Hi, we keep losing orders from small fabrication shops that weld frames and brackets in tight jigs. They want a six-axis arc welding robot arm that comes complete with wire feeder and torch, and they complain that hose packages snag on the clamps. I'd like us to build one, 300 a year, for about €16,000 each in parts and labour. We're a robot builder with our own machine shop, but we can't grind gear teeth, and there's no money for big casting dies.

It should reach at least 1,300 mm from the base axis to the centre of the wrist and carry 4 kg at the flange, torch included, with the load's centre up to 100 mm in front of the flange and 50 mm off its axis. Speeds from the base up: 180, 180, 200, 400, 400 and 600°/s. The base should turn at least 150° each way and the torch tilt at least 120° each way from straight ahead. The wire end has to come back to the seam within 0.5 mm, and nothing may sag when the power is cut. Keep it under 200 kg all in, because that's what customers' hoists lift.

It bolts to the pedestals they already have: four M16 on a 285 mm square, plus two 12 mm pins. The cabinet runs 200 V servos, 3.7 kW of motor ratings in total including the wire feed. Welding is 350 A at 60 % duty with 1.2 mm wire. The torch cable we buy is about 25 mm thick, has a 32 mm plug and mustn't bend tighter than a 38 mm radius. Expect fume, spatter and the odd crash, and a welder should be able to change that cable without taking the arm apart.

## Design

**Where the torch cable goes**

The snagging hose decides the layout. A 25 mm cable slung over the elbow swings out whenever the wrist rolls, and that is the customers' complaint. So it goes through the middle: along the roll axis of the forearm, between the arms of a fork, and through a hollow wrist. Its 32 mm plug must pass too, which sets a 33 mm bore in the liner of axis 4; the wrist has 49 mm at its narrowest.

The wire feeder could stand on the floor, but then it pushes soft wire through metres of bending hose. I put it on the elbow, behind the roll joint, so the cable inside the arm is only about 0.75 m long.

**Reach, and what it costs at the shoulder**

I set the shoulder 175 mm out from the base axis, the lower arm at 600 mm, the roll axis 200 mm above the elbow, and the wrist 655 mm ahead of it. Stretched out, that is 175 + 600 + √(200² + 655²) = 1,460 mm. The 200 mm rise leaves room for the roll motor between the elbow drive and the cable.

For the worst load I budget 10 kg at 0.3 m, 30 kg of elbow and feeder at 0.6 m, 15 kg of forearm and wrist at 1.05 m, and the 4 kg load at 1.48 m. That is about 420 N m at axis 2. A 750 W motor through 164:1 gives 2.39 × 164 = 392 N m before losses, which is too little. The 1,500 W motor gives 784 N m, and I rate the axis at 600 N m. Axis 3 sees about 100 N m from forearm and load; 750 W through 149:1 is rated at 285 N m.

Axes 2 and 3 are built alike: a cycloidal reducer whose main bearings carry the link, with its input gear on the motor shaft. Axis 1 lifts nothing but needs a hole for the wires. A motor on the centre line would send them round the outside through 340° of turn. So its 750 W motor stands beside the axis and drives a hollow reducer through a spur pair of 23 and 116 teeth, again 164:1. A fixed steel sleeve with a 52 mm bore leads the wires up.

**Links from sand**

At 300 a year, dies for parts this size don't pay, and a pressure die can't form a closed hollow arm. Sand casting on one core does both. It asks for 1.5° of draft, 3 mm of stock on milled faces and holes to hold the core. Base and turret are iron, since weight there costs the motors little. Lower arm, elbow housing, forearm and wrist body are A356, heat treated to T6, because every kilogram out there loads axis 2.

The lower arm is a box about 102 × 67 mm at its waist with 11 mm walls. Axis 2's peak of 1,500 N m over a section modulus of about 78 cm³ gives about 20 MPa, against some 60 that sand-cast A356-T6 endures; the notch at the core holes isn't worked out yet. A welded steel box needs a jig, welding time and the same machined hubs.

Ten M10 screws hold the arm to its reducer. By friction they carry 10 × 38 kN × 0.15 × 0.05 m = 2,850 N m. A bare screw head would press on the aluminium with 38,000 / 106 = 360 MPa and sink in, so a 5 mm steel ring lies under the heads. The elbow hub gets the same.

**A wrist with a hole through it**

The wrist motors could sit behind the elbow and drive through nested tubes, but the liner already fills 50 mm of the roll reducer's 55 mm bore. Instead both lie across the root of the fork, above the cable, and drive toothed belts along the beams.

- **Axis 4:** 400 W, belt 32:52, hollow strain wave reducer 50:1, rated 31 N m. With the wrist bent square, the load asks 4 × 9.81 × 0.2 = 8 N m, plus the wrist's own weight.
- **Axis 5:** 100 W, belt 22:24, strain wave reducer 80:1, rated 22 N m against about 10 N m. A ball bearing carries the far side.
- **Axis 6:** a second hollow reducer like that of axis 4 is 142 mm across, and the fork it has to swing in is 136 mm wide inside. So a 100 W motor with an 8:1 gearhead drives a belt, a mitre pair and a pinion of 17 teeth on a hollow ring gear of 73: 50:1 in all, rated 13 N m against 2 N m.

We can't grind teeth, so the spur gears are hobbed and hardened, and their seats are then ground true to the teeth. The axis 6 pinion runs in an eccentric sleeve that sets its mesh at assembly.

**Keeping 350 A out of the bearings**

The feeder stands on a 16 mm plate of phenolic laminate and the torch on a 14 mm laminate disc, so the castings and bearings carry no welding current. A 25 × 4 mm copper bar feeds the drive at 3.5 A/mm². At 60 % duty, 350 A heats like 271 A continuous, which four 16 mm² leads share in the cable.

**Wires, stops and sheet metal**

The wires for motors 3 to 6 leave the turret in a smooth 37 mm conduit. A guide halfway up the lower arm clamps it, so each span follows only one axis. Wires for motors 5 and 6 take the roll in three loose coils round the liner, with a wall between them and the torch cable. Gaskets close the elbow and the belt covers against fume.

A crash should damage cheap pieces. The axis 1 stop is a soft 22 mm pin. At the drive's peak it sees 900 / 0.187 = 4.8 kN on a 28 mm lever, about 130 MPa; a full-speed crash bends it, and a puller thread draws it out. Axis 2 has a polyurethane bush on a hardened pin, axis 3 two buffers.

Brackets, panel and the covers of turret, hatch and feeder are laser-cut sheet, bent where needed; the belt covers are sand cast. Most round pieces are turned, and the conduit guide is sawn from an extrusion. The elbow cap is the only moulded piece, in a simple two-plate tool. Servos, reducers, belts, bearings, wire drive, collision mount and torch cable are bought.

**Putting it together**

The turret is lowered onto the base with its reducer and screwed from below. Then come axis 2 and the lower arm. Elbow and wrist are built on the bench, because belt, gear meshes and seals need both hands. The roll motor goes in through a hatch under the elbow and slides to tension its belt. The torch cable goes in at the end, just before the torch, plug first from the front, and comes out the same way once the torch mount is off.

**Against the brief**

- **Reach:** met, 1,460 mm against 1,300.
- **Load of 4 kg:** met on continuous torque at every axis, on my mass budget.
- **Speeds:** to be tested. The motors can turn fast enough: axis 2 needs 4,920 of 5,000 rpm and axis 5 5,820 of 6,000. Motor 6 must also follow axis 5, and needs about 5,770 with both at full speed. But they give less torque up there, and lifting the stretched arm at 180°/s takes 420 × 3.14 = 1,320 W before losses and some 1,650 W at 80 % efficiency, over the motor's continuous 1,500 W; its short-time torque there must be checked first.
- **Base turn and torch tilt:** met, ±170° against 150° and ±135° against 120°.
- **Cable bend:** to be tested. I estimate 45 mm at full tilt against the 38 mm allowed. It remains a wear part, and wire will feed best within ±90°.
- **0.5 mm at the seam:** to be tested. I expect about 5 arcmin of play from the gears of axis 6, which is 0.15 mm at the contact tip, 105 mm off its axis. At full stretch one arcmin at axis 1 is already 0.55 mm. Reducer 1 needs less, and the play of all six axes must be summed.
- **No sag:** met. Every arm motor has a brake; axis 2's holds 7.8 × 164 = 1,280 N m against 420, axis 5's 0.32 × 87 = 28 against 10.
- **Mass:** met on an estimate of 175 kg against 200, with feeder and torch; to be weighed.
- **Supply:** met, 3.6 kW of servos at 200 V and a 100 W feed motor at 42 V, 3.7 kW in all.
- **Pedestal:** bolts met, four 18 mm holes on the 285 mm square. Our two 12 mm dowel holes are 228 mm apart, 145 mm ahead of the axis; where the pedestals' pins stand must be asked.
- **Cable change:** met, from the front.
- **Snagging:** open. The torch cable runs inside, but the welding cable and wire hose to the feeder run outside. A clip and a saddle hold them on the turret; their path from there isn't modelled yet and must be checked against the clamps.
- **350 A and spatter:** open. The cable's heating must be worked out, and its sleeve must be proven against spatter in the open fork.
- **Cost:** not costed; parts and labour must be priced against €16,000. Sand castings, cut sheet, one small mould and one type of 750 W motor for axes 1 and 3 serve it.

Two more points stay open, both on the stops. After a full-speed crash on axis 1 or 2 the stop must be changed; whether it halts the arm is still to be worked out. Axes 4 to 6 have no stop pieces, so their limits rest with the controller; 4 and 5 need stops to spare wires and cable.

design.py (build123d, millimetres) builds the pieces and their assembly, and ends with product, the parts list, where each made piece names the folder of its shop programs. Part 1 of 5:

FILE: design.py
"""Six-axis hollow-wrist arc welding robot with wire feeder and torch, every axis at its zero."""
import math
from bisect import bisect
from functools import cache
from itertools import accumulate
from typing import NamedTuple

from build123d import *


X, Y, Z, ORIGIN = Vector(1, 0, 0), Vector(0, 1, 0), Vector(0, 0, 1), Vector(0, 0, 0)
V = Vector

# ---------------------------------------------------------------- axes and links
SHOULDER_OUT, SHOULDER_HIGH = 175, 450
LOWER_ARM = 600
ELBOW_RISE = 200
FOREARM = 655
FLANGE_OUT = 100
AXIS_2 = V(SHOULDER_OUT, 0, SHOULDER_HIGH)
AXIS_3 = AXIS_2 + Z * LOWER_ARM
AXIS_4 = AXIS_3 + Z * ELBOW_RISE
AXIS_5 = AXIS_4 + X * FOREARM
FLANGE = AXIS_5 + X * FLANGE_OUT
RANGE_2, RANGE_3 = [-90, 150], [-155, 85]
CLEAR_BORE = 50  # through axes 4 and 6

# ---------------------------------------------------------------- shop sizes
DRAFT = 1.5
STOCK = 3  # on cast faces that are machined
LEAD = 0.6  # lead-in chamfer of seats
SLIP = 0.04  # a spigot is this much under its bore
DOWEL_PLAY = 0.1  # round the free end of a dowel that stands beside a pilot
TIGHT, TIGHT_ALLOY = 0.04, 0.09  # a pressed shaft is this much over its bore
BEARING_FIT = 0.012  # a large bearing's seat, k5, is this much over its ring
SMALL_FIT, SEAT_FIT = 0.01, 0.002  # a small bearing is tight on its shaft, k5, and a tap fit against its shoulder, J6, so that it keeps its clearance
SEAL_FIT = 0.2  # press allowance of lip seals and end caps, DIN 3760
KEYS = {8: (3, 1.2, 1.4), 14: (5, 2, 2.3), 19: (6, 2.5, 2.8), 22: (6, 2.5, 2.8)}  # JIS B 1301, by shaft: width, and how high key and keyway stand above the shaft
KEY_5_LONG, KEY_6_LONG = 8, 10  # in the 8 mm shafts of axes 5 and 6
O_RING, O_GROOVE = 2.5, (1.95, 3.4)  # cord; depth and width of its groove
MOTOR_RING, MOTOR_GROOVE = 1.5, (1.15, 2.1)
FACE_RING, FACE_GROOVE = 1, (0.75, 1.5)
GASKET, GASKET_FREE = 0.8, 1
PITCH = {3: 0.5, 4: 0.7, 5: 0.8, 6: 1, 8: 1.25, 10: 1.5, 12: 1.75, 20: 2.5}  # ISO 261 coarse
CLEAR = {3: 3.4, 4: 4.5, 5: 5.5, 6: 6.6, 8: 9, 10: 11}  # ISO 273 medium
DRILL_POINT, JIG_POINT = 140, 118
ZERO_PIN_D, ZERO_PIN_IN, GAUGE_D = 10, 7, 5  # each axis is mastered by a gauge between a reamed hole in one link and a pin or hole in the next
BUFFER_STUD, OVERTRAVEL = 10, 3  # the lower arm meets a buffer so many degrees past each end of axes 2 and 3


# ---------------------------------------------------------------- drives
class Servo(NamedTuple):
    side: float
    length: float
    pilot: float
    pcd: float
    screw: int
    shaft: float
    reach: float
    flange: float


class Cycloid(NamedTuple):
    """Lengths run from the output face. Bolts are (circle, count, thread, first angle)."""
    output: float
    pilot: float
    flange: float
    case_from: float
    flange_from: float
    flange_to: float
    length: float
    case_bolts: tuple
    output_bolts: tuple


class Buffer(NamedTuple):
    d: float
    high: float
    stud: int


BUFFER_3 = Buffer(30, 15, 8)
SERVO_1500 = Servo(100, 205, 95, 115, 8, 22, 45, 10)
SERVO_750 = Servo(80, 150, 70, 90, 6, 19, 35, 8)  # axes 1 and 3
SERVO_400 = Servo(60, 120, 50, 70, 4, 14, 30, 6.5)
SERVO_100 = Servo(40, 100, 30, 46, 4, 8, 25, 5)
SERVO_100_GEARED = SERVO_100._replace(length=145)
REDUCER_1 = Cycloid(160, 182, 222, 10, 33, 55, 83, (204, 8, 10, 35), (120, 9, 10, 0))  # hollow, size 50
REDUCER_2 = Cycloid(140, 150, 183, 42, 42, 62, 72, (167, 12, 8, 15), (100, 10, 10, 0))  # size 60
REDUCER_3 = Cycloid(118, 134, 159, 26, 26, 46, 65, (147, 12, 6, 15), (80, 8, 10, 0))  # size 42
GEAR_1_MODULE, PINION_1_TEETH, GEAR_1_TEETH = 1.5, 23, 116
GEAR_6_MODULE, PINION_6_TEETH, GEAR_6_TEETH = 1, 17, 73
MITRE_TEETH, MITRE_TOE, MITRE_MOUNT = 24, 8.9, 21  # module 1; from the apex to each end of the hub
GEAR_1_CENTRES = GEAR_1_MODULE * (PINION_1_TEETH + GEAR_1_TEETH) / 2
GEAR_6_CENTRES = GEAR_6_MODULE * (PINION_6_TEETH + GEAR_6_TEETH) / 2
# The spur pinions are case hardened to 60 HRC and their wheels' teeth by induction to 54; the seats are then ground true to the teeth.
# At rated torque their flanks bear 300 MPa (axis 1) and 650 MPa (axis 6), of 1150 that they endure.
BACKLASH, BACKLASH_6, BACKLASH_MITRE = 0.05, 0.02, 0.01  # off each gear's teeth; axis 6 takes 0.055 of run-out, and has 5 arcmin at the flange
CYCLOID_1, CYCLOID_2, CYCLOID_3, WAVE_4, WAVE_5 = 32.54, 164, 149, 50, 80  # ratios
BELT_PITCH, BELT_WIDE, BELT_BACK, BELT_CORD = 5, 9, 1.7, 0.57  # HTD 5M
BELT_4, BELT_5, BELT_6 = (32, 52, 400), (22, 24, 615), (22, 32, 800)  # motor teeth, driven teeth, length


def pitch_radius(teeth):
    return teeth * BELT_PITCH / math.tau


def belt_centres(small, large, length):
    free = length - (small + large) * BELT_PITCH / 2
    return (free + math.sqrt(free ** 2 - 8 * (pitch_radius(large) - pitch_radius(small)) ** 2)) / 4


def polar(radius, angle):
    return V(radius, 0, 0).rotate(Axis.Z, angle)


# ================================================================ features
BOTTOM = (Align.CENTER, Align.CENTER, Align.MIN)


class Seat(NamedTuple):
    """A milled face, bore or pocket: its floor's middle, the way it looks, a diameter or (width, height, corner radius), and how high above the floor it is cleared."""
    name: str
    at: Vector
    out: Vector
    size: object
    height: float
    open: float = 0  # diameter in its middle that is empty beforehand
    mouth: float = 0  # height of its lead-in chamfer
    lead: float = LEAD
    limits: tuple = ()  # of a seat that is bored to other limits than H7


class Holes(NamedTuple):
    """Equal holes: "drill", "tap" or "ream". The spots lie on the face that a screw head or the mating piece bears on."""
    name: str
    spots: list
    out: Vector
    d: float
    depth: float
    kind: str = "drill"
    through: bool = True
    sink: tuple = ()  # counterbore or spot face above the spots: diameter, height
    point: float = DRILL_POINT

    @property
    def core(self):
        return round(self.d - PITCH[self.d], 2) if self.kind == "tap" else self.d - 0.15 if self.kind == "ream" else self.d

    @property
    def drilled(self):
        return self.depth + (0 if self.through or self.kind == "drill" else 2.5 * PITCH[self.d] if self.kind == "tap" else 1)


def tapped(name, spots, out, d, depth, through=False, sink=()):
    return Holes(name, spots, out, d, depth, "tap", through, sink)


def reamed(name, spots, out, d, depth, through=False, sink=()):
    return Holes(name, spots, out, d, depth, "ream", through, sink)


def gauge_hole(axis, at, out, depth=6, through=False):
    """Takes the mastering gauge."""
    return reamed(f"axis {axis} gauge hole", [at], out, GAUGE_D, depth, through)


def ring_rebate(name, face, out, bore, groove):
    """Room for an O-ring round a spigot, in the face that it seals."""
    return Seat(name, face - out * groove[0], out, bore + 2 * groove[1], groove[0], open=bore - 8)


def pilot_lead_in(name, face, out, bore):
    """Only the chamfer under a motor's O-ring; the pilot is bored from the other side, in line with the reducer's."""
    return Seat(name, face - out * (MOTOR_GROOVE[0] + 2), out, bore, 0, mouth=2, lead=0.3)


def across(out):
    """The two directions across a face, the same for a face and for its opposite."""
    u = X if abs(out.X) < 1e-6 else Y if abs(out.Y) < 1e-6 else (Z - out * out.Z / out.dot(out)).normalized()
    v = out.cross(u).normalized()
    return u, v if v.X + v.Y + v.Z > 0 else -v


def on(at, out, x=None):
    return Plane(at, x_dir=x or across(out)[0], z_dir=out)


def bolt_circle(centre, out, pcd, count, first=0):
    u, v = across(out)
    return [centre + u * p.X + v * p.Y for p in (polar(pcd / 2, first + k * 360 / count) for k in range(count))]


def bolts(centre, out, pattern):
    return bolt_circle(centre, out, pattern[0], pattern[1], pattern[3])


def dowel_spot(centre, out, pattern):
    """Midway between the first two bolts, where a dowel clocks the link to its reducer."""
    return bolt_circle(centre, out, pattern[0], 1, pattern[3] + 180 / pattern[1])[0]


def shifted(spots, by):
    return [p + by for p in spots]


def outline(corners, grow=0):
    """A sketch through corners (x, y) or (x, y, radius)."""
    with BuildSketch() as sketch:
        turn = sum(a[0] * b[1] - a[1] * b[0] for a, b in zip(corners, [*corners[1:], corners[0]]))
        Polygon(*[c[:2] for c in (corners if turn > 0 else corners[::-1])], align=None)
        for x, y, *radius in corners:
            if radius:
                fillet(sketch.vertices().sort_by_distance((x, y, 0))[0], radius[0])
        if grow:
            offset(amount=grow)
    return sketch.sketch


def oblong(x0, x1, y0, y1, radius):
    return [(x0, y0, radius), (x1, y0, radius), (x1, y1, radius), (x0, y1, radius)]


def steps(start, *lengths):
    """One side of a turned profile as (radius, z), from (diameter, where it ends) or, for a cone, (diameter, where it ends, diameter there)."""
    points = []
    for d, end, *last in lengths:
        points += [p for p in ((d / 2, start), ((last or [d])[0] / 2, end)) if p not in points]
        start = end
    return points


def profile(outside, inside=None, edge=0.5):
    """The closed half section of a round piece, with its square outer corners chamfered."""
    ring = outside + (inside[::-1] if inside else [(0, outside[-1][1]), (0, outside[0][1])])
    points = []
    for before, here, after in zip(ring[-1:] + ring, ring, ring[1:] + ring[:1]):
        a, b = V(here) - V(before), V(after) - V(here)
        if edge and here[0] and a.normalized().cross(b.normalized()).Z > 0.99:
            c = min(edge, 0.4 * a.length, 0.4 * b.length)
            points += [(round(p.X, 3), round(p.Y, 3)) for p in (V(here) - a.normalized() * c, V(here) + b.normalized() * c)]
        else:
            points.append(here)
    return points


def spun(points, plane=Plane.XY, mode=Mode.ADD):
    """Revolves a half section (radius, z) about the plane's normal."""
    revolve(Plane(plane.origin, plane.x_dir, -plane.y_dir) * outline(points), Axis(plane.origin, plane.z_dir), mode=mode)


def cut_neck(d, start, end):
    """A turned groove or thread relief, down to the diameter d."""
    spun(profile(steps(start, (d + 4, end)), steps(start, (d, end)), 0), mode=Mode.SUBTRACT)


def cut_face_groove(d, groove):
    """For an O-ring of the outside diameter d, in the face z = 0."""
    spun(profile(steps(0, (d, groove[0])), steps(0, (d - 2 * groove[1], groove[0])), 0), mode=Mode.SUBTRACT)


def boss(at, out, d, height, mode=Mode.ADD):
    """A drafted round that narrows from its foot."""
    with Locations(on(at, out).location):
        Cone(d / 2, d / 2 - height * math.tan(math.radians(DRAFT)), height, align=BOTTOM, mode=mode)


def rod(at, out, d, length, mode=Mode.ADD):
    with Locations(on(at, out).location):
        Cylinder(d / 2, length, align=BOTTOM, mode=mode)


def block(x0, x1, y0, y1, z0, z1, mode=Mode.ADD):
    with Locations((x0, y0, z0)):
        Box(x1 - x0, y1 - y0, z1 - z0, align=Align.MIN, mode=mode)


def side_view(y):
    return Plane.XZ.offset(-y)


def tapered(sketch, plane, *heights, angle=DRAFT):
    """A sketch on the parting plane, drawn to each height along its normal and narrowing by the draft."""
    with BuildPart() as whole:
        for height in heights:
            way = plane.z_dir * math.copysign(1, height)
            with BuildPart() as half:
                extrude(plane * sketch, abs(height), dir=way)
                draft([f for f in half.faces() if abs(f.normal_at().dot(way)) < 0.5], Plane(plane.origin, z_dir=way), angle)
    return whole.part


def drafted(sketch, start, *ends, edge=0, draft=DRAFT):
    """A side view (x, z) drawn along y from the parting to each end, narrowing by the draft, its far edges rounded."""
    with BuildPart() as part:
        add(tapered(sketch, side_view(start), *(start - end for end in ends), angle=draft))
        if edge:
            fillet([e for e in part.edges() if any(abs(e.center().Y - end) < 1e-3 for end in ends)], edge)
    return part.part


def draft_end(at, out, half):
    """Slopes an end that looks along x both ways from the parting."""
    fall = half * math.tan(math.radians(1.1))
    extrude(on(at, Z, out) * outline([(0, 0), (-fall, half), (8, half), (8, -half), (-fall, -half)]), half, both=True, mode=Mode.SUBTRACT)


def buffer_seat(buffer, flank_point, lean, angle):
    """The drafted face of a stop lug. Its buffer meets a point of the lower arm's flank, which leans so much, when the arm is turned by the angle."""
    toward = (X * math.copysign(1, flank_point.X)).rotate(Axis.Y, angle - math.copysign(lean, flank_point.X))
    return Plane(flank_point.rotate(Axis.Y, angle) + toward * buffer.high, x_dir=Y.cross(toward), z_dir=-toward - Y * math.tan(math.radians(DRAFT)))


def lug_corners(seat, half, deep):
    """A stop lug on the parting y = 0: the two ends of its face, then the two corners behind them."""
    middle = seat.origin - seat.y_dir * (seat.origin.Y / seat.y_dir.Y)
    back = V(-seat.z_dir.X, 0, -seat.z_dir.Z).normalized() * deep
    return [(p.X, p.Z, 5) for p in (middle - seat.x_dir * half, middle + seat.x_dir * half, middle + seat.x_dir * half + back, middle - seat.x_dir * half + back)]


def buffer_threads(buffer, seats):
    return [tapped("buffer stud", [seat.origin], seat.z_dir, buffer.stud, BUFFER_STUD + 3) for seat in seats]


def grease_port(at, way, deep=28, bore=4):
    """Each reducer is filled on its motor's side and drained on its output's, so that new grease drives the old through it."""
    return [tapped("grease plug", [at], way, 10, 13), Holes("grease way", [at - way * 14], way, bore, deep - 14, through=False, point=JIG_POINT)]


def cutters(f):
    """What a seat or a set of holes takes away."""
    with BuildPart(mode=Mode.PRIVATE) as cutter:
        if isinstance(f, Holes):
            tip = 0 if f.through else f.core / 2 / math.tan(math.radians(f.point / 2))
            side = steps(-f.drilled, *[(f.core, -f.depth)] * (f.drilled > f.depth and f.kind == "tap"), (f.d, 0), *[f.sink] * bool(f.sink))
            spun([(0, -f.drilled - tip), *side, (0, side[-1][1])])
        elif isinstance(f.size, tuple):
            w, h, r = f.size
            extrude(outline(oblong(-w / 2, w / 2, -h / 2, h / 2, r)), f.height, dir=Z)
        else:
            lead_in = [(f.size, f.mouth - f.lead), (f.size, f.mouth, f.size + 2 * f.lead)] if f.mouth else [(f.size, f.height)]
            spun(profile(steps(0, *lead_in), edge=0))
    return [cutter.solid().moved(on(p, f.out).location) for p in (f.spots if isinstance(f, Holes) else [f.at])]


def machine(features):
    """Cuts seats and holes into the piece that is being built."""
    for f in features:
        add(cutters(f), clean=f is features[-1], mode=Mode.SUBTRACT)


def folded(path, thickness, radius):
    """The section of a bent sheet: path is its outer face, and the metal lies on its left."""
    way = [(V(b) - V(a)).normalized() for a, b in zip(path, path[1:])]
    left = [Z.cross(w) for w in way]
    outer, inner = [], []
    for k, p in enumerate(path):
        a, b = left[max(k - 1, 0)], left[min(k, len(way) - 1)]
        q = V(p) + (a + b) * (thickness / (1 + a.dot(b)))
        radii = [] if k in (0, len(way)) else [radius + thickness, radius][::1 if a.cross(b).Z > 0 else -1]
        outer.append((*p, *radii[:1]))
        inner.append((q.X, q.Y, *radii[1:]))
    return outline(outer + inner[::-1])


def flank(module, teeth, backlash):
    """(radius, half the tooth's angle) from root to tip of a 20 degree involute."""
    pitch, pressure = module * teeth / 2, math.radians(20)
    base, root, tip = pitch * math.cos(pressure), pitch - 1.25 * module, pitch + module
    involute = lambda a: math.tan(a) - a
    half = lambda r: math.degrees((math.pi * module / 2 - backlash) / 2 / pitch + involute(pressure) - involute(math.acos(min(base / r, 1))))
    return [(r, half(r)) for r in (root + (tip - root) * k / 6 for k in range(7))]


def gear_outline(module, teeth, backlash):
    side, step = flank(module, teeth, backlash), 360 / teeth
    (root, foot), (tip, land) = side[0], side[-1]
    edges = []
    for middle in (k * step for k in range(teeth)):
        edges += [Edge.make_spline([polar(r, middle - a) for r, a in side]),
                  Edge.make_three_point_arc(*(polar(tip, middle + a) for a in (-land, 0, land))),
                  Edge.make_spline([polar(r, middle + a) for r, a in side[::-1]]),
                  Edge.make_three_point_arc(*(polar(root, middle + a) for a in (foot, step / 2, step - foot)))]
    return Wire(edges)


def cut_teeth(module, teeth, start, end, backlash=BACKLASH):
    gaps = Face(Wire.make_circle(module * (teeth / 2 + 2)), [gear_outline(module, teeth, backlash)])
    extrude(Plane.XY.offset(start) * gaps, end - start, dir=Z, clean=False, mode=Mode.SUBTRACT)


# ---------------------------------------------------------------- lofted bodies
def section(x, y0, y1, z0, z1, n, mid, slope, side):
    """The outline across X at x: y0 to y1 wide at height mid, z0 to z1 high. n: 2 an ellipse, 3 full, 6 nearly square; (above, below) if they differ. Both halves lean in from mid by slope, the draft."""
    y, half, edges = (y0 + y1) / 2, (y1 - y0) / 2, []
    for high, power in zip((z1 - mid, z0 - mid), n if isinstance(n, tuple) else (n, n)):
        if abs(high) < 1e-6:
            edges.append(Edge.make_line((x, y1, mid), (x, y0, mid)))
            continue
        lean = min(slope * abs(high), 0.6 * half)
        turns = [k * math.pi / 400 for k in range(401)]
        rise = [abs(math.sin(t)) ** (2 / power) if 0 < k < 400 else 0 for k, t in enumerate(turns)]
        fine = [Vector(x, y + (half - lean * r) * math.copysign(abs(math.cos(t)) ** (2 / power), math.cos(t)), mid + high * r) for t, r in zip(turns, rise)]
        run = [0, *accumulate((b - a).length for a, b in zip(fine, fine[1:]))]
        spots = [(bisect(run, s := run[-1] * k / 12) - 1, s) for k in range(1, 12)]
        points = [fine[0], *(fine[i] + (fine[i + 1] - fine[i]) * ((s - run[i]) / (run[i + 1] - run[i])) for i, s in spots), fine[-1]]
        ways = [Vector(0, -lean, way * high).normalized() * (run[-1] / 12) for way in (1, -1)]
        edges.append(Edge.make_spline(points, ways, parameters=list(range(13)), scale=False))
    return Wire([edges[side < 0], Edge.make_line((x, y0, mid), (x, y1, mid))] if side else edges)


def rounded(s, depth, how):
    """Rows that close the end s over depth: a "dome", a barrel about "y" or "z" (which narrows at its tip, for draft), or "flat" with an edge of that radius."""
    x, y0, y1, z0, z1, n, mid = s
    y, out = (y0 + y1) / 2, []
    for f in (0.12, 0.2, 0.3, 0.4, 0.5, 0.6, 0.7, 0.8, 0.87, 0.93, 0.97, 0.99, 1):
        fy, fz = {"dome": (f, f), "y": (1, f), "z": (f, 1 - (1 - f) ** 4 * 1.3), "flat": (1, 1)}[how]
        edge = abs(depth) * (1 - f) * (how == "flat")
        out.append((x + depth * (1 - math.sqrt(1 - f * f)), y + (y0 - y) * fy + edge, y + (y1 - y) * fy - edge, mid + (z0 - mid) * fz + edge, mid + (z1 - mid) * fz - edge, n, mid))
    return out


def even(rows):
    """Rows at even steps, on curves that pass through the given ones and never overshoot them: a loft through uneven sections bulges."""
    flat = [(*r[:5], *(r[5] if isinstance(r[5], tuple) else (r[5], r[5])), r[6]) for r in rows]
    steps = [math.hypot(b[0] - a[0], max(abs(v - u) for u, v in zip(a[1:5], b[1:5]))) for a, b in zip(flat, flat[1:])]
    rates = [[(v - u) / h for u, v in zip(a, b)] for a, b, h in zip(flat, flat[1:], steps)]
    slopes = [rates[0], *([2 * p * q / (p + q) if p * q > 0 else 0 for p, q in zip(a, b)] for a, b in zip(rates, rates[1:])), rates[-1]]
    out, count = [], min(max(round(sum(steps) / 15), 20), 40)
    for i in range(count):
        s, k = i * sum(steps) / (count - 1), 0
        while k < len(steps) - 1 and s > steps[k]:
            s, k = s - steps[k], k + 1
        t, h = s / steps[k], steps[k]
        r = [(1 + 2 * t) * (1 - t) ** 2 * a + t * (1 - t) ** 2 * h * p + t * t * (3 - 2 * t) * b + t * t * (t - 1) * h * q for a, b, p, q in zip(flat[k], flat[k + 1], slopes[k], slopes[k + 1])]
        out.append((*r[:5], (r[5], r[6]), r[7]))
    return out


def laid(rows, wall, start, end, past):
    rows = [(*r[:5], r[5] if len(r) > 5 else 2.5, r[6] if len(r) > 6 else (r[3] + r[4]) / 2) for r in rows]
    if wall:
        slope = lambda k, i: (rows[min(k + 1, len(rows) - 1)][i] - rows[max(k - 1, 0)][i]) / (rows[min(k + 1, len(rows) - 1)][0] - rows[max(k - 1, 0)][0])
        rows = [(r[0], *(r[i] + wall * math.hypot(1, slope(k, i)) * (1 if i % 2 else -1) for i in range(1, 5)), *r[5:]) for k, r in enumerate(rows)]
    for way, how in ((1, start), (-1, end)):
        first, rest = (rows[0], rows[1:]) if way > 0 else (rows[-1], rows[-2::-1])
        first = (first[0] + way * (wall if how else -past * bool(wall)), *first[1:])
        rows = ((rounded(first, way * max(how[0] - wall, 1), how[1]) if how else [first]) + rest)[::way]
    return even(rows)


def body(rows, wall=0.0, start=None, end=None, side=0, past=1.0, draft=1.5, at=Plane.XY):
    """A smooth solid along X through rows (x, y0, y1, z0, z1, n, mid); n and mid may be left off; mid = z0 (a flat bottom) is for solid bodies with square or dome ends only.
    start, end: (depth, "dome", "y", "z" or "flat") closes that end inside the first or last x, round or with an edge radius, and the next row lies further in than depth; None cuts it square and leaves it open.
    With wall: the room inside, which runs past an open end. side: 1 or -1 gives only what lies above or below mid; a room then reaches 1 past it, so that a half shell is the one less the other. at: where X, Y and Z lie."""
    rows = [(*r[:6], r[6] - side * bool(wall)) for r in laid(rows, wall, start, end, past)]
    near = [(rows[max(k - 1, 0)], rows[min(k + 1, len(rows) - 1)]) for k in range(len(rows))]
    steep = [min(math.hypot(1, max(abs(b[1] - a[1]), abs(b[2] - a[2])) / (b[0] - a[0])), 4) for a, b in near]
    return Solid.make_loft([at * section(*r, math.tan(math.radians(draft)) * s, side) for r, s in zip(rows, steep)])


UPRIGHT = Plane(ORIGIN, x_dir=Z, z_dir=Y)  # rows of an upright loft are (z, x0, x1, y0, y1, fullness, y of the parting)

# ================================================================ base
FOOT_HALF, FOOT_HIGH, ANCHOR_PITCH = 164, 18, 285
BASE_D, BASE_HIGH, BASE_WALL = 320, 177, 11
DECK_UNDER, DECK_TOP = 68, 85  # reducer 1 stands on the deck
DECK_PAD_D = 142  # the heads of its screws bear on a round pad under the deck
BOX_REAR, BOX_HALF, BOX_HIGH = -272, 139, 138
BOX_PLAN = [(0, -124), (0, 124), (-145, 124, 20), (-178, BOX_HALF, 20), (BOX_REAR - 6, BOX_HALF, 14), (BOX_REAR - 6, -BOX_HALF, 14), (-178, -BOX_HALF, 20), (-145, -124, 20)]
BOX_WINDOW = oblong(-116, 116, 22, 118, 12)
FLOOR_OPENING = 230
STOP_1_RADIUS, STOP_1_SEAT = 187, 150
STOP_PIN_D, STOP_PIN_IN, STOP_PIN_OUT = 22, 30, 32  # bears the drive's peak at 130 MPa; a crash at full speed bends it, and it is drawn by its thread and changed
STOP_1 = V(-STOP_1_RADIUS, 0, STOP_1_SEAT)
STOP_PIN = profile(steps(-STOP_PIN_IN, (STOP_PIN_D + TIGHT, STOP_PIN_OUT)), edge=1)
STOP_PIN_HOLES = [tapped("puller thread", [Z * STOP_PIN_OUT], Z, 8, 12)]
BASE_EARTH = V(-80, -42, DECK_UNDER + 3)
DOWEL_1 = dowel_spot(Z * DECK_TOP, Z, REDUCER_1.output_bolts)
BASE_CLIP = V(-95, 16, DECK_UNDER + 3)
DRAIN_1_WAY, DRAIN_1_RADIUS, DRAIN_1_FACE, DRAIN_1_D = polar(1, 100), 70, 159, 8  # from under reducer 1 through the deck
DRAIN_1, DRAIN_1_PLUG = DRAIN_1_WAY * DRAIN_1_RADIUS + Z * DECK_TOP, DRAIN_1_WAY * DRAIN_1_FACE + Z * (DECK_TOP - 9)
PANEL_SPOTS = [V(BOX_REAR, y, z) for y in (-124, 0, 124) for z in (13, 127)]
BASE_CLAMPING = [Holes("clamping holes", bolt_circle(Z * (DECK_TOP - 1), Z, 210, 4, 45), Z, 6.6, 14)]
BASE_FOOT = [
    Seat("foot", V(-57, 0, 0), -Z, (456, 342, 12), 2 * STOCK),
    Seat("deck underside", Z * DECK_UNDER, -Z, 150, STOCK, open=48),
    Holes("reducer 1 screws", bolts(Z * DECK_UNDER, Z, REDUCER_1.output_bolts), -Z, CLEAR[10], DECK_TOP - DECK_UNDER + STOCK),
    Holes("anchor holes for M16", bolt_circle(ORIGIN, Z, ANCHOR_PITCH * math.sqrt(2), 4, 45), -Z, 18, FOOT_HIGH),
    tapped("clip post", [BASE_CLIP], -Z, 5, 9),
    tapped("earth screw", [BASE_EARTH], -Z, 5, 8, sink=(24, 2)),
    Holes("floor dowels", [V(145, y, 0) for y in (-114, 114)], -Z, 12, FOOT_HIGH, "ream")]
BASE_DECK = [
    Seat("deck rim", Z * (DECK_TOP + 5), Z, 186, STOCK, open=150),
    Seat("reducer 1 seat", Z * DECK_TOP, Z, REDUCER_1.output, 5, open=48, mouth=5),
    Seat("sleeve collar recess", Z * (DECK_TOP - 3.2), Z, 66, 3.2, open=48),
    ring_rebate("reducer 1 O-ring", Z * DECK_TOP, Z, 66, O_GROOVE),
    Seat("sleeve bore", Z * (DECK_UNDER - 1), Z, 58, 15, open=48),
    Seat("stop boss", STOP_1, Z, 44, STOCK),
    Seat("stop pin socket", STOP_1 - Z * STOP_PIN_IN, Z, STOP_PIN_D, STOP_PIN_IN, mouth=STOP_PIN_IN),
    Holes("grease drain", [DRAIN_1 - Z * MOTOR_GROOVE[0]], Z, DRAIN_1_D - 1, 7, through=False, sink=(13.25, MOTOR_GROOVE[0])),
    reamed("reducer 1 dowel", [DOWEL_1], Z, 8, 8)]
BASE_REAR = [
    Seat("panel face", V(BOX_REAR, 0, 68), -X, (296, 156, 12), 7),
    tapped("panel screws", PANEL_SPOTS, -X, 5, 10)]
BASE_JIG = [gauge_hole(1, V(0, 157, 165), Y, 5)]
BASE_DRAIN = grease_port(DRAIN_1_PLUG, DRAIN_1_WAY, DRAIN_1_FACE - DRAIN_1_RADIUS + 4, DRAIN_1_D)


@cache
def base_skin():
    with BuildPart() as skin:
        floor = Plane.XY.offset(-STOCK)
        extrude(floor * outline(oblong(-FOOT_HALF, FOOT_HALF, -FOOT_HALF, FOOT_HALF, 20)), FOOT_HIGH + STOCK, taper=DRAFT)
        fillet(skin.edges().group_by(Axis.Z)[-1], 3)
        extrude(floor * outline(BOX_PLAN), BOX_HIGH + STOCK, taper=DRAFT)
        fillet(skin.edges().group_by(Axis.Z)[-1], 4)
        boss(-Z * STOCK, Z, BASE_D + 2, BASE_HIGH + STOCK)
        inner = BASE_D / 2 - BASE_WALL - 1
        spun([(0, DECK_TOP + STOCK), (76, DECK_TOP + STOCK), (77, DECK_TOP + 8), (89, DECK_TOP + 8), (91, DECK_TOP - 1, 3), (inner - 2.5, DECK_TOP - 1, 6), (inner, BASE_HIGH + 1), (0, BASE_HIGH + 1)], mode=Mode.SUBTRACT)
        boss(V(-STOP_1_RADIUS, 0, BOX_HIGH - 1), Z, 66, STOP_1_SEAT - BOX_HIGH + 1 + STOCK)
    return skin.part


@cache
def base_room():
    """The cable room under the deck and in the connector box."""
    with BuildPart() as room:
        extrude(Plane.XY.offset(10) * outline([(-60, -112), (-60, 112), (-148, 112, 10), (-182, 126, 10), (-254, 126, 8), (-254, -126, 8), (-182, -126, 10), (-148, -112, 10)]), BOX_HIGH - 20)
        rod(Z * (DECK_UNDER + 3), Z, BASE_D - 4, BOX_HIGH, Mode.SUBTRACT)
        rod(Z * (DECK_UNDER - STOCK), Z, DECK_PAD_D + 4, BOX_HIGH, Mode.SUBTRACT)
        inner = BASE_D / 2 - BASE_WALL
        spun([(0, -STOCK - 1), (FLOOR_OPENING / 2, -STOCK - 1), (FLOOR_OPENING / 2, 16), (inner, 16, 6), (inner, DECK_UNDER + 2, 6), (DECK_PAD_D / 2 + 2, DECK_UNDER + 2), (DECK_PAD_D / 2, DECK_UNDER - STOCK), (25, DECK_UNDER - STOCK), (25, DECK_TOP + 4), (0, DECK_TOP + 4)])
        extrude(Plane.YZ.offset(BOX_REAR - 8) * outline(BOX_WINDOW), 30)
        rod(STOP_1, -Z, 66, STOP_PIN_IN + 6, Mode.SUBTRACT)
        rod(DRAIN_1_PLUG, -DRAIN_1_WAY, 21, DRAIN_1_FACE - 68, Mode.SUBTRACT)
    return room.part


@cache
def make_base():
    with BuildPart() as base:
        add(base_skin())
        add(base_room(), mode=Mode.SUBTRACT)
        machine(BASE_CLAMPING + BASE_FOOT + BASE_DECK + BASE_REAR + BASE_JIG + BASE_DRAIN)
    return base.part


@cache
def make_stop_pin():
    with BuildPart() as pin:
        spun(STOP_PIN)
        machine(STOP_PIN_HOLES)
    return pin.part


# ================================================================ turret
SKIRT_D, SKIRT_UNDER = 340, 180
TURRET_SEAT = DECK_TOP + REDUCER_1.flange_to
GEAR_ROOF = 195
MOTOR_1_ANGLE = 147.5
MOTOR_1 = polar(GEAR_1_CENTRES, MOTOR_1_ANGLE) + Z * 211
DRUM_D, DRUM_FACE = 198, -50
OUTPUT_2 = DRUM_FACE - REDUCER_2.flange_from  # y of the reducer's output face
# Column and drum are one skin, which flares into the skirt. Behind the motor's face it is cut down to a cradle.
COLUMN = [(208, 0, 163, -134, 134, 2, 0), (220, 26, 166, -114, 116, 2.1, 0), (234, 46, 173, -97, 101, 2.3, 0), (254, 55, 184, -82, 88, 2.6, 0), (286, 63, 200, -68, 76, 3.1, 0),
          (330, 71, 223, -58, 63, (3.6, 4), 0), (375, 75, 247, -54, 50, (4.2, 5.5), 0), (405, 76, 263, -53, 42, (4.6, 7), 0), (428, 76, 271.5, -53, 36, (5, 9), 0),
          *((z, SHOULDER_OUT - DRUM_D / 2, SHOULDER_OUT + DRUM_D / 2, -54, 34, (6, 11), 0) for z in (SHOULDER_HIGH - 4, SHOULDER_HIGH + DRUM_D / 2))]
CRADLE_D, CRADLE_SIDE = 186, [(0.5, 560), (0.5, 460), (16, 457, 15), (27, 396, 20), (70, 380), (70, 560)]
STOP_NOSE = [(181, 140, 202, -24, 24, 2.3, 0), (205, 136, 198, -27, 27, 2.1, 0), (235, 136, 192, -34, 34, 2, 0), (265, 144, 193, -38, 38, 2, 0), (300, 160, 202, -30, 30, 2, 0)]
COLUMN_ROOM = [(226, 64, 153, -77, 80, 2.3, 0), (254, 69, 168, -66, 72, 2.6, 0), (286, 76, 184, -54, 62, 3.1, 0), (340, 85, 212, -44, 47, 3.8, 0)]
CABLE_COLLAR = [(-85, -60), (66, -60, 59), (66, 60, 59), (-28, 60), (-28, 50), (48, 50, 49), (48, -50, 49), (-85, -50)]
COLUMN_WINDOW, COLUMN_WINDOW_D = V(85, 0, 282), 60  # core hole
# Either flank of the lower arm meets one polyurethane bush behind its hub. The hardened pin bears the drive's peak; after a crash it is drawn by its thread and changed
STOP_2_PIN, STOP_2_D, STOP_2_IN, STOP_2_OUT = 30, 62, 36, 34
STOP_2_THREADS = [tapped("puller thread", [Z * (STOP_2_IN + STOP_2_OUT)], Z, 20, 30)]  # ISO 8735
STOP_2 = AXIS_2 + V(0, -84, -121.5).rotate(Axis.Y, sum(RANGE_2) / 2)
LOCK_BOSS = AXIS_2 + V(-2, -68, -132)  # takes the strap that locks the arm for transport
CABLE_DIAPHRAGM, DIAPHRAGM_D = Z * 212, 60
CONDUIT_BOX_SEAT, COVER_UNDER = 206, 283
CONDUIT_BOX_SPOTS = [V(x, y, CONDUIT_BOX_SEAT) for x, y in ((-66, -128), (-36, -137))]
COVER_SIDE = -171
SKIRT_SPOT = V(0, COVER_SIDE, 195)
COVER_POSTS = [polar(140, a) + Z * (COVER_UNDER - 70) for a in (180, 213)] + [V(-75, 122, COVER_UNDER - 70)]
TURRET_CLIPS = [V(-92, -12, 213), V(-50, 130, 213)]
GREASE_1 = V(-12, 76, 220)
GREASE_2_WAY = Z.rotate(Axis.Y, 32)
GREASE_2 = AXIS_2 - Y * 20.2 + GREASE_2_WAY * 100
ZERO_PIN, STOP_1_SCREW = AXIS_2 + V(0, -24, 96), V(STOP_1_RADIUS, 0, 186)
TURRET_UNDER = [
    Seat("flange face", Z * TURRET_SEAT, -Z, 240, STOCK, open=172),
    Seat("reducer 1 pilot", Z * (TURRET_SEAT + 32), -Z, REDUCER_1.pilot, 32, open=174, mouth=32),
    Seat("seal boss", Z * (GEAR_ROOF - 1), -Z, 104, STOCK, open=48),
    Seat("seal seat", Z * (GEAR_ROOF + 8), -Z, 72, 9, open=48, mouth=9),
    Seat("sleeve passage", Z * (GEAR_ROOF + 14), -Z, 61, 6, open=48),
    Holes("conduit box screws", shifted(CONDUIT_BOX_SPOTS, -Z * 10), -Z, CLEAR[6], 20, sink=(12, 2)),
    tapped("stop screw", [STOP_1_SCREW], -Z, 12, 23, sink=(22, 4)),
    tapped("reducer 1 screws", bolts(Z * TURRET_SEAT, Z, REDUCER_1.case_bolts), -Z, 10, 20)]
TURRET_TOP = [
    Seat("motor 1 face", MOTOR_1, Z, 112, 16),
    Seat("motor 1 pilot", MOTOR_1 - Z * 4, Z, SERVO_750.pilot, 4, mouth=4 - MOTOR_GROOVE[0], lead=0.3),
    ring_rebate("motor 1 O-ring", MOTOR_1, Z, SERVO_750.pilot, MOTOR_GROOVE),
    Seat("pinion pocket", MOTOR_1 - Z * 46, Z, 42, 42),
    Seat("conduit box seat", V(-48, -144, CONDUIT_BOX_SEAT), Z, (104, 84, 11), 14),
    Seat("cable diaphragm", CABLE_DIAPHRAGM, Z, DIAPHRAGM_D, 12, open=48),
    reamed("zero pin", [ZERO_PIN], Z, ZERO_PIN_D, ZERO_PIN_IN, sink=(14, 4)),
    tapped("motor 1 screws", bolt_circle(MOTOR_1, Z, SERVO_750.pcd, 4, 45), Z, 6, 10),
    tapped("grease plug 1", [GREASE_1], Z, 10, 25, True, (16, 5)),
    tapped("cover posts", COVER_POSTS, Z, 5, 10, sink=(14, 3)),
    tapped("clip posts", TURRET_CLIPS, Z, 5, 10, sink=(14, 9))]
TURRET_NEAR = [
    Seat("reducer 2 recess", AXIS_2 + Y * (OUTPUT_2 + REDUCER_2.flange_to), -Y, REDUCER_2.flange + 1, 25, open=140),
    Seat("reducer 2 pilot", AXIS_2 - Y * 18, -Y, REDUCER_2.pilot, 12, open=86, mouth=12),
    Seat("motor 2 pilot", AXIS_2 + Y * (STOCK + 1), -Y, SERVO_1500.pilot, 22, open=86, mouth=22),
    Seat("stop boss", STOP_2, -Y, STOP_2_D, STOCK, open=20),
    Seat("stop pin socket", STOP_2 + Y * STOP_2_IN, -Y, STOP_2_PIN - TIGHT, STOP_2_IN, mouth=STOP_2_IN),
    tapped("cover screw", [SKIRT_SPOT], -Y, 4, 9, sink=(16, STOCK)),
    tapped("transport lock", [LOCK_BOSS], -Y, 8, 12, sink=(22, STOCK))]
TURRET_FAR = [
    Seat("motor 2 face", AXIS_2, Y, 150, STOCK, open=90),
    Holes("reducer 2 screws", bolts(AXIS_2 - Y * 9, Y, REDUCER_2.case_bolts), Y, CLEAR[8], 21, sink=(14, 10)),
    tapped("motor 2 screws", bolt_circle(AXIS_2, Y, SERVO_1500.pcd, 4, 45), Y, 8, 12),
    ring_rebate("motor 2 O-ring", AXIS_2, Y, SERVO_1500.pilot, MOTOR_GROOVE),
    pilot_lead_in("motor 2 pilot", AXIS_2, Y, SERVO_1500.pilot)]


TURRET_JIG = [*grease_port(GREASE_2, GREASE_2_WAY), gauge_hole(1, V(0, SKIRT_D / 2, 192), Y)]


@cache
def turret_skin():
    with BuildPart() as skin:
        spun([(0, SKIRT_UNDER), (SKIRT_D / 2, SKIRT_UNDER), (SKIRT_D / 2, 211, 12), (0, 232)])
        with BuildPart():
            add(body(COLUMN, end=(DRUM_D / 2, "z"), draft=2.5, at=UPRIGHT))
            extrude(Plane.YZ * outline(CRADLE_SIDE), 300, mode=Mode.SUBTRACT)
            boss(AXIS_2 + Y * 90, -Y, CRADLE_D + 2, 89.5, Mode.SUBTRACT)
        boss(AXIS_2 - Y, Y, 144, STOCK + 1)
        boss(SKIRT_SPOT + Y * 10, -Y, 14, 10 + STOCK)
        boss(V(STOP_2.X, 0, STOP_2.Z), -Y, 54, STOCK - STOP_2.Y)
        boss(STOP_2 - Y * STOCK, Y, STOP_2_PIN - 4, STOP_2_IN, Mode.SUBTRACT)
        boss(V(LOCK_BOSS.X, 0, LOCK_BOSS.Z), -Y, 23, STOCK - LOCK_BOSS.Y)
        spun([(0, -4), (44.5, -4), (44.2, 0), (44.8, 21), (71.5, 21), (72, 33), (88.5, 33), (89.1, 55), (0, 55)], on(AXIS_2, -Y), Mode.SUBTRACT)
        with BuildPart():
            add(body(STOP_NOSE, at=UPRIGHT))
            extrude(Plane.YZ * outline([(-30, 170), (30, 170), (30, 184), (0, 183), (-30, 184)]), 300, mode=Mode.SUBTRACT)
    return skin.part


@cache
def turret_underside():
    """The ring that sits on reducer 1 and the pinion's boss, hanging in the skirt."""
    with BuildPart() as under:
        rod(Z * (TURRET_SEAT - STOCK), Z, 230, GEAR_ROOF - TURRET_SEAT + STOCK + 1)
        rod(MOTOR_1 - Z * 55, Z, 58, 40)
        spun([(0, 130), (88, 130), (88, 168), (92, 171), (92, GEAR_ROOF + 2), (0, GEAR_ROOF + 2)], mode=Mode.SUBTRACT)
        rod(Z * (GEAR_ROOF - 1 - STOCK), Z, 96, 2 + STOCK)
    return under.part


SKIRT_ROOM = [(0, SKIRT_UNDER - 1), (SKIRT_D / 2 - 10, SKIRT_UNDER - 1), (SKIRT_D / 2 - 10, GEAR_ROOF, 6), (0, GEAR_ROOF)]
CABLE_MOUTH = [(0, 185), (26, 185), (26, 216, 14), (41, 233), (0, 233)]


@cache
def column_room():
    with BuildPart() as room:
        add(body(COLUMN_ROOM, at=UPRIGHT))
        rod(STOP_2, Y, 48, STOP_2_IN + 8, Mode.SUBTRACT)
        rod(COLUMN_WINDOW + X * 15, -X, COLUMN_WINDOW_D, 70)
    return room.part


@cache
def make_turret():
    with BuildPart() as turret:
        add(turret_skin())
        spun(SKIRT_ROOM, mode=Mode.SUBTRACT)
        add(turret_underside())
        extrude(Plane.XY.offset(210) * outline(CABLE_COLLAR), COVER_UNDER - 210)
        spun(CABLE_MOUTH, mode=Mode.SUBTRACT)
        add(column_room(), mode=Mode.SUBTRACT)
        machine(TURRET_UNDER + TURRET_TOP + TURRET_NEAR + TURRET_FAR + TURRET_JIG)
    return turret.part


# ================================================================ lower arm, about axis 2
ARM_PARTING, ARM_WALL = -112, 11
ARM_ROWS = [(-80, -80, 80, -155, -85), (8, -80, 80, -155, -85), (90, -67, 67, -154, -84), (200, -57, 57, -151, -81), (330, -53, 53, -146, -77), (470, -51, 51, -140, -73), (535, -54, 54, -137, -71), (592, -67, 67, -136, -70), (667, -67, 67, -136, -70)]
ARM_ROOM = [(92, -66, 66, -154, -84), *ARM_ROWS[3:6], (520, -53, 53, -138, -72)]
ARM_CORE_HOLES, ARM_CORE_D = (150, 460), 44
ELBOW_FACE = -50
OUTPUT_3 = ELBOW_FACE - REDUCER_3.flange_from
HUB_2_FLOOR, HUB_3_FLOOR = -132, -116
GUIDE_AT, GUIDE_LONG, GUIDE_HALF, GUIDE_SEAT = 303, 74, 45, -149
GUIDE_SPOTS = [V(x, -84, GUIDE_AT) for x in (-33, 33)]
HUB_CAP_D = 47
HUB_RING_SHEET, HUB_BORE = 5, 49  # a steel ring under the heads spreads each screw's 38 kN to 120 MPa on the casting
HUB_DRAINS = [(at + Y * y + way * r, way, r - 16) for at, y, way, r in ((ORIGIN, -106, -Z, 80), (Z * LOWER_ARM, -98, Z.rotate(Axis.Y, -67.5), 67))]  # between two screws
ZERO_MARK_3 = V(66.5, -83, LOWER_ARM)
HUBS = [(ORIGIN, REDUCER_2, OUTPUT_2, HUB_2_FLOOR, 124, 24), (Z * LOWER_ARM, REDUCER_3, OUTPUT_3, HUB_3_FLOOR, 104, 22)]  # middle, reducer, seat, recess floor, its diameter and depth
ARM_INNER = [[Seat("hub rim", at + Y * (seat + 7), Y, unit.output + 24, STOCK),
              Seat("reducer seat", at + Y * seat, Y, unit.output, 7, open=36, mouth=7),
              ring_rebate("hub O-ring", at + Y * seat, Y, HUB_BORE, O_GROOVE)._replace(open=36),
              Holes("reducer screws", bolts(at + Y * seat, Y, unit.output_bolts), Y, CLEAR[10], seat - floor + STOCK),
              reamed("reducer dowel", [dowel_spot(at + Y * seat, Y, unit.output_bolts)], Y, 8, 8)] for at, unit, seat, floor, d, deep in HUBS]
ARM_INNER[0] += [*(Seat("guide screw counterbore", p, Y, 15, 8) for p in GUIDE_SPOTS), Holes("guide screws", GUIDE_SPOTS, Y, CLEAR[8], 68)]
ARM_OUTER = [[Seat("screw recess", at + Y * floor, -Y, d, deep, open=36),
              Seat("hub cap seat", at + Y * (floor + 7), -Y, HUB_CAP_D, 7, open=36, mouth=7)] for at, unit, seat, floor, d, deep in HUBS]
ARM_OUTER[0].append(Seat("guide pad", V(0, GUIDE_SEAT, GUIDE_AT), -Y, (110, 96, 11), STOCK))
ARM_OUTER[1].append(Seat("square foot of the recess", V(0, HUB_3_FLOOR, LOWER_ARM - 31), -Y, (88, 44, 6), 22))
ARM_JIG = [gauge_hole(2, V((ZERO_PIN_D + GAUGE_D) / 2, -83.5, 102), Y, 12, True), gauge_hole(3, V(67, -96, LOWER_ARM), X, 10),
           reamed("axis 3 zero mark", [ZERO_MARK_3], X, ZERO_PIN_D, ZERO_PIN_IN)._replace(point=JIG_POINT), *(f for drain in HUB_DRAINS for f in grease_port(*drain, 6))]


def arm_rows(rows):
    return [(*r, 7, ARM_PARTING) for r in rows]


@cache
def lower_arm_skin():
    with BuildPart() as skin:
        add(body(arm_rows(ARM_ROWS), start=(80, "z"), end=(67, "z"), at=UPRIGHT))
        add(drafted(outline(oblong(-GUIDE_HALF - 1, GUIDE_HALF + 1, GUIDE_AT - 39, GUIDE_AT + 39, 5)), -130, GUIDE_SEAT - STOCK))
        for at, unit, seat, floor, d, deep in HUBS:
            boss(at + Y * (ARM_PARTING + 1), Y, unit.output + 13, seat + 7 + STOCK - ARM_PARTING - 1)
            r = unit.output / 2 - STOCK
            spun([(0, floor - 30), (d / 2 - 2.5, floor - 30), (d / 2 - 3.5, floor - STOCK), (20, floor - STOCK), (19, ARM_PARTING), (20, seat + STOCK), (r - 0.5, seat + STOCK), (r, seat + 14), (0, seat + 14)], on(at, Y), Mode.SUBTRACT)
    return skin.part


@cache
def lower_arm_room():
    with BuildPart() as room:
        add(body(arm_rows(ARM_ROOM), ARM_WALL, past=0, at=UPRIGHT))
        for p in GUIDE_SPOTS:
            extrude(side_view(-60) * outline(oblong(*sorted((p.X * 0.7, p.X * 2)), p.Z - 11, p.Z + 11, 9)), 100, mode=Mode.SUBTRACT)
        for z in ARM_CORE_HOLES:
            rod(V(0, ARM_PARTING, z), Y, ARM_CORE_D, 44)
    return room.part


@cache
def make_lower_arm():
    with BuildPart() as arm:
        add(lower_arm_skin())
        add(lower_arm_room(), mode=Mode.SUBTRACT)
        machine(sum(ARM_INNER + ARM_OUTER, ARM_JIG))
    return arm.part


@cache
def make_screw_ring(pattern, bore, outside, sheet):
    """Lies between the heads of a reducer's screws and the light alloy."""
    with BuildPart() as ring:
        with BuildSketch():
            Circle(outside / 2)
            Circle(bore / 2, mode=Mode.SUBTRACT)
            with Locations(bolts(ORIGIN, Z, pattern)):
                Circle(CLEAR[pattern[2]] / 2, mode=Mode.SUBTRACT)
        extrude(amount=sheet)
    return ring.part


def make_shoulder_hub_ring():
    return make_screw_ring(REDUCER_2.output_bolts, 74, 123, HUB_RING_SHEET)


def make_elbow_hub_ring():
    return make_screw_ring(REDUCER_3.output_bolts, 54, 103, HUB_RING_SHEET)


CONDUIT_D, CONDUIT_Y = 37, -175
GUIDE_DEEP, GUIDE_BORE = 58, 2 * (GUIDE_SEAT - CONDUIT_Y)
GUIDE_INSERT, INSERT_LONG = V(0, CONDUIT_Y, GUIDE_AT - 18), 20  # grips the hose, so that each span takes one axis
GUIDE_SECTION = [(-GUIDE_HALF, 0), (-GUIDE_HALF, -GUIDE_DEEP, 24), (GUIDE_HALF, -GUIDE_DEEP, 24), (GUIDE_HALF, 0),
                 (GUIDE_BORE / 2, 0), (GUIDE_BORE / 2, -GUIDE_BORE, 25.5), (-GUIDE_BORE / 2, -GUIDE_BORE, 25.5), (-GUIDE_BORE / 2, 0)]
GUIDE_HOLES = [tapped("guide screws", [V(p.X, 0, 0) for p in GUIDE_SPOTS], Y, 8, 18)]


@cache
def make_conduit_guide():
    with BuildPart() as guide:
        extrude(outline(GUIDE_SECTION), GUIDE_LONG / 2, both=True)
        machine(GUIDE_HOLES)
    return guide.part


# ================================================================ elbow housing, about axis 3
BARREL = Z * ELBOW_RISE
BARREL_R, BARREL_REAR, BARREL_FRONT, ELBOW_FAR = 82, 34, 257, 45
ELBOW_SIDE = [(-89, -89, 88), (35, -89, 88), (BARREL_FRONT - 2, 116, 12), (BARREL_FRONT - 2, 200, 12), (44, 200, 12), (44, 86, 6), (-89, 86, 85)]
CAP_DOME, CAP_SEAT = [(75, 74, 42), (207, 74, 46), (207, 242, 44), (75, 242, 42)], -95
CAP_PLAN = [(128, 74, 6), *CAP_DOME[1:], (75, 140, 20), (64.5, 127.5, 2)]
CAP_WINDOW = [(116, 87, 14), (194, 87, 32), (194, 229, 31), (88, 229, 29), (88, 142, 6), (116, 142, 8)]
CAP_SPOTS = [V(x, CAP_SEAT, z) for x, z in ((108, 234), (147, 235), (200, 178), (200, 137), (166, 81), (82, 184))]
REDUCER_4_SEAT, REDUCER_4_PILOT, REDUCER_4_FLANGE, REDUCER_4_OUTPUT = 237, 116, 142, 100

OUTPUT_4 = REDUCER_4_SEAT + 28
CASE_4_BOLTS, OUTPUT_4_BOLTS, INPUT_4_BOLTS = (130, 8, 5, 0), (70, 8, 5, 22.5), (70, 4, 3, 45)
MOTOR_4 = V(178, -6, ELBOW_RISE - belt_centres(*BELT_4))
ELBOW_PAD = 34  # y of the pads inside
# Motor 4 goes in through a hatch in the sloping floor. Its bracket slides on two dowels: 8 up to loop the belt on, and 2 down, drawn by a screw
SLIDE_4, SLACKEN_4, TAKE_UP_4 = V(146, ELBOW_FAR, MOTOR_4.Z), 8, 2
MOTOR_4_SPOTS = [SLIDE_4 + X * x for x in (-16, 16)]
MOTOR_4_DOWELS = [V(SLIDE_4.X, ELBOW_PAD, MOTOR_4.Z + z) for z in (-8, 24)]
TENSION_BLOCK = (56, 10, 25)
TENSION_SCREW = SLIDE_4 + V(0, TENSION_BLOCK[1] / 2, -28)
HATCH_WAY = V(ELBOW_SIDE[2][0] - ELBOW_SIDE[1][0], 0, ELBOW_SIDE[2][1] - ELBOW_SIDE[1][1]).normalized()
HATCH = on(V(ELBOW_SIDE[1][0], -4, ELBOW_SIDE[1][1]) + HATCH_WAY * 198, Y.cross(HATCH_WAY))
HATCH_WINDOW, HATCH_PLAN, HATCH_SHEET = (72, 156, 8), oblong(-46, 46, -89, 89, 8), 2
HATCH_HOLES = [(x, y) for x in (-41, 41) for y in (-81, -27, 27, 81)]
CASE_RING_SHEET = 3
LINER_SEAL = (CLEAR_BORE, 62, 7)
ELBOW_CLIP, PILLAR_LONG = V(96, 72, ELBOW_RISE), 25  # foot and length of the clip post
BRACKET_SEAT, BRACKET_NEAR, BRACKET_FAR = 88, -57, 49
BRACKET_SIDE_SPOTS = [(-100, -18), (-86, -50)]
BRACKET_TOP_SPOTS = [V(-2, y, BRACKET_SEAT) for y in (-18, 0)]
# The hose enters the cap's nose along a radius of axis 3, so that it bends alike both ways. Its fitting leans outward with the nose's end.
NOSE_WAY, NOSE_LEAN, NOSE_AXIS = X.rotate(Axis.Y, -50), 4, 70
NOSE = Plane(V(93, CAP_SEAT, 111), x_dir=NOSE_WAY, z_dir=NOSE_WAY.cross(Y))
NOSE_END = Plane(ORIGIN, x_dir=polar(1, NOSE_LEAN - 90), z_dir=-polar(1, NOSE_LEAN))  # the conduit bracket's face, in the nose's frame
ELBOW_CONDUIT = Plane(NOSE.location * NOSE_END.location * Pos(NOSE_AXIS, 0))
CONDUIT_BRACKET_SPOTS = [V(13, 0, z) for z in (-3, 15)]
ELBOW_GROMMET, FEEDER_CLIP = V(96, 72, 141), V(58, ELBOW_FAR - 1, 72)
STOPS_3 = [buffer_seat(BUFFER_3, V(way * 50, -79, -lever), 0, -limit - way * OVERTRAVEL) for way, limit, lever in zip((-1, 1), RANGE_3, (110, 140))]
ZERO_PIN_3 = V(88, ELBOW_FACE + 1, 0)
ZERO_4_WAY = Z.rotate(Axis.X, -24)
ZERO_PIN_4 = BARREL + X * 248 + ZERO_4_WAY * BARREL_R
GREASE_3_WAY = Z.rotate(Axis.Y, 150)
GREASE_3 = GREASE_3_WAY * 90 - Y * 11
GREASE_4 = BARREL + V(226, -77, -32)
ELBOW_NEAR_CUTS = [
    Seat("reducer 3 recess", Y * (OUTPUT_3 + REDUCER_3.flange_to), -Y, REDUCER_3.flange + 1, 31, open=124),
    Seat("reducer 3 pilot", -Y * 7, -Y, REDUCER_3.pilot, 23, open=60, mouth=23),
    Seat("motor 3 pilot", Y * 14, -Y, SERVO_750.pilot, 21, open=60, mouth=21),
    Seat("cap face", V(133, CAP_SEAT, 158), -Y, (162, 182, 12), STOCK),
    Seat("near bracket pad", V(-94, BRACKET_NEAR, -34), -Y, (52, 70, 11), STOCK),
    Seat("motor 4 pad", V(149, ELBOW_PAD, 116), -Y, (64, 54, 11), STOCK),
    tapped("cap screws", CAP_SPOTS, -Y, 4, 11),
    tapped("conduit bracket screws", [NOSE.from_local_coords(p) for p in CONDUIT_BRACKET_SPOTS], -Y, 5, 11),
    reamed("axis 3 zero pin", [ZERO_PIN_3], -Y, ZERO_PIN_D, ZERO_PIN_IN, sink=(13, 2))]
ELBOW_FAR_CUTS = [
    Seat("motor 3 face", Y * 10, Y, 160, 43, open=66),
    Seat("far bracket pad", V(-94, BRACKET_FAR, -34), Y, (52, 70, 11), STOCK),
    Holes("reducer 3 screws", bolts(Y * 10, Y, REDUCER_3.case_bolts), Y, CLEAR[6], 40),
    tapped("motor 3 screws", bolt_circle(Y * 10, Y, SERVO_750.pcd, 4, 45), Y, 6, 11),
    ring_rebate("motor 3 O-ring", Y * 10, Y, SERVO_750.pilot, MOTOR_GROOVE),
    pilot_lead_in("motor 3 pilot", Y * 10, Y, SERVO_750.pilot),
    Holes("clip screw", [ELBOW_CLIP + Y * 8], Y, CLEAR[5], 10, sink=(12, 3)),
    tapped("far bracket screws", [V(x, BRACKET_FAR, z) for x, z in BRACKET_SIDE_SPOTS], Y, 6, 14),
    tapped("feeder clip post", [FEEDER_CLIP], Y, 5, 10, True, (14, 2)),
    Seat("grommet face", ELBOW_GROMMET, Y, 42, STOCK),
    Seat("grommet hole", ELBOW_GROMMET - Y * 36, Y, 30, 36, mouth=36),
    Seat("tension block pad", SLIDE_4 + Z * 3, Y, (62, 38, 5.5), STOCK + 1),
    Seat("tension screw face", V(SLIDE_4.X, ELBOW_FAR + 0.5, TENSION_SCREW.Z - 10), Y, (36, 20, 5.5), 12),
    Holes("motor 4 screws", shifted(MOTOR_4_SPOTS, Z * (SLACKEN_4 - TAKE_UP_4) / 2), Y, SLACKEN_4 + TAKE_UP_4 + 4, ELBOW_FAR - ELBOW_PAD),
    reamed("motor 4 dowels", shifted(MOTOR_4_DOWELS, Y * (ELBOW_FAR - ELBOW_PAD + 4)), Y, 5, ELBOW_FAR - ELBOW_PAD + 4, True)]
ELBOW_NEAR_CUTS.append(tapped("near bracket screws", [V(x, BRACKET_NEAR, z) for x, z in BRACKET_SIDE_SPOTS], -Y, 6, 14))
ELBOW_FRONT_CUTS = [
    Seat("front face", BARREL + X * BARREL_FRONT, X, 176, STOCK, open=134),
    Seat("reducer 4 recess", BARREL + X * REDUCER_4_SEAT, X, REDUCER_4_FLANGE + 2, 20, open=108),
    Seat("reducer 4 pilot", BARREL + X * (REDUCER_4_SEAT - 23), X, REDUCER_4_PILOT, 23, open=108, mouth=23),
    tapped("reducer 4 screws", bolts(BARREL + X * REDUCER_4_SEAT, X, CASE_4_BOLTS), X, 5, 12)]
ELBOW_REAR_CUTS = [
    Seat("rear face", BARREL + X * BARREL_REAR, -X, 88, STOCK, open=48),
    Seat("liner seal seat", BARREL + X * (BARREL_REAR + LINER_SEAL[2]), -X, *LINER_SEAL[1:], open=48, mouth=LINER_SEAL[2]),
    Seat("liner passage", BARREL + X * (BARREL_REAR + 20), -X, 56, 13, open=48)]
ELBOW_HATCH_CUTS = [
    Seat("hatch face", HATCH.origin, HATCH.z_dir, (112, 186, 11), STOCK + 1),
    Seat("hatch", HATCH.offset(-36).origin, HATCH.z_dir, HATCH_WINDOW, 36, open=60),
    tapped("hatch screws", [HATCH.from_local_coords(p) for p in HATCH_HOLES], HATCH.z_dir, 4, 10)]
ELBOW_TOP_CUTS = [
    Seat("bracket seat", V(-18, 0, BRACKET_SEAT), Z, (60, 90, 11), STOCK + 1),
    tapped("bracket screws", BRACKET_TOP_SPOTS, Z, 6, 14)]


def hatch_side(half, inner, outer):
    """The side view of a pad along the hatch, between two heights above its face."""
    corners = [HATCH.from_local_coords((0, along, high)) for along, high in ((-half, inner), (half, inner), (half, outer), (-half, outer))]
    return outline([(p.X, p.Z, 3) for p in corners])


@cache
def elbow_skin():
    with BuildPart() as skin:
        add(drafted(outline(ELBOW_SIDE), 0, ELBOW_FACE, ELBOW_FAR, edge=4))
        spun([(0, BARREL_REAR - 5), (38, BARREL_REAR - 5), (39, 38), (BARREL_R, 55, 52), (BARREL_R, BARREL_FRONT + 5), (0, BARREL_FRONT + 5)], on(BARREL, X))
        draft_end(BARREL + X * (BARREL_REAR - STOCK), -X, 45)
        draft_end(BARREL + X * (BARREL_FRONT + STOCK), X, 90)
        add(drafted(outline(CAP_PLAN, 2.5), 0, CAP_SEAT - STOCK))
        with BuildPart():
            for x in (132, 203):
                add(drafted(outline(oblong(x - 12, x + 12, 232, 287, 8)), 0, -70, 52, edge=5))
            extrude(Plane.YZ * outline([(-72, 230), (-48, 290, 28), (60, 290), (60, 230)]), BARREL_FRONT, mode=Mode.INTERSECT)  # the ribs run out into the barrel
        add(drafted(hatch_side(91, -11, STOCK), 0, ELBOW_FACE - 0.5, ELBOW_FAR + 0.5))
        add(drafted(outline(oblong(SLIDE_4.X - 29, SLIDE_4.X + 29, SLIDE_4.Z - 14, SLIDE_4.Z + 20, 5)), ELBOW_FAR - 1, ELBOW_FAR + STOCK))
        add(drafted(outline(oblong(SLIDE_4.X - 10, SLIDE_4.X + 10, TENSION_SCREW.Z - 2, TENSION_SCREW.Z + 11, 2)), ELBOW_FAR - 1, ELBOW_FAR + 11))
        add(drafted(outline(oblong(172, 240, 215, 277, 14)), 0, 70, edge=9))
        add(drafted(outline([(-60, -4, 4), (-118, -4, 12), (-92, -64, 12), (-55, -50, 4)]), 0, BRACKET_NEAR - STOCK, BRACKET_FAR + STOCK))
        add(drafted(outline(oblong(-40, 8, 60, BRACKET_SEAT + STOCK, 2)), 0, -30, 30))
        boss(V(ELBOW_GROMMET.X, 0, ELBOW_GROMMET.Z), Y, 43, ELBOW_GROMMET.Y + STOCK)
        for seat, deep in zip(STOPS_3, (80, 22)):
            add(drafted(outline(lug_corners(seat, 20, deep)), 0, CAP_SEAT + 1))
        spun([(0, -62), (77, -62), (76, -33), (64, -33), (63.4, -10), (32, -10), (31.5, 0), (32, 13), (76, 13), (77.2, 54), (0, 54)], on(ORIGIN, Y), Mode.SUBTRACT)
    return skin.part
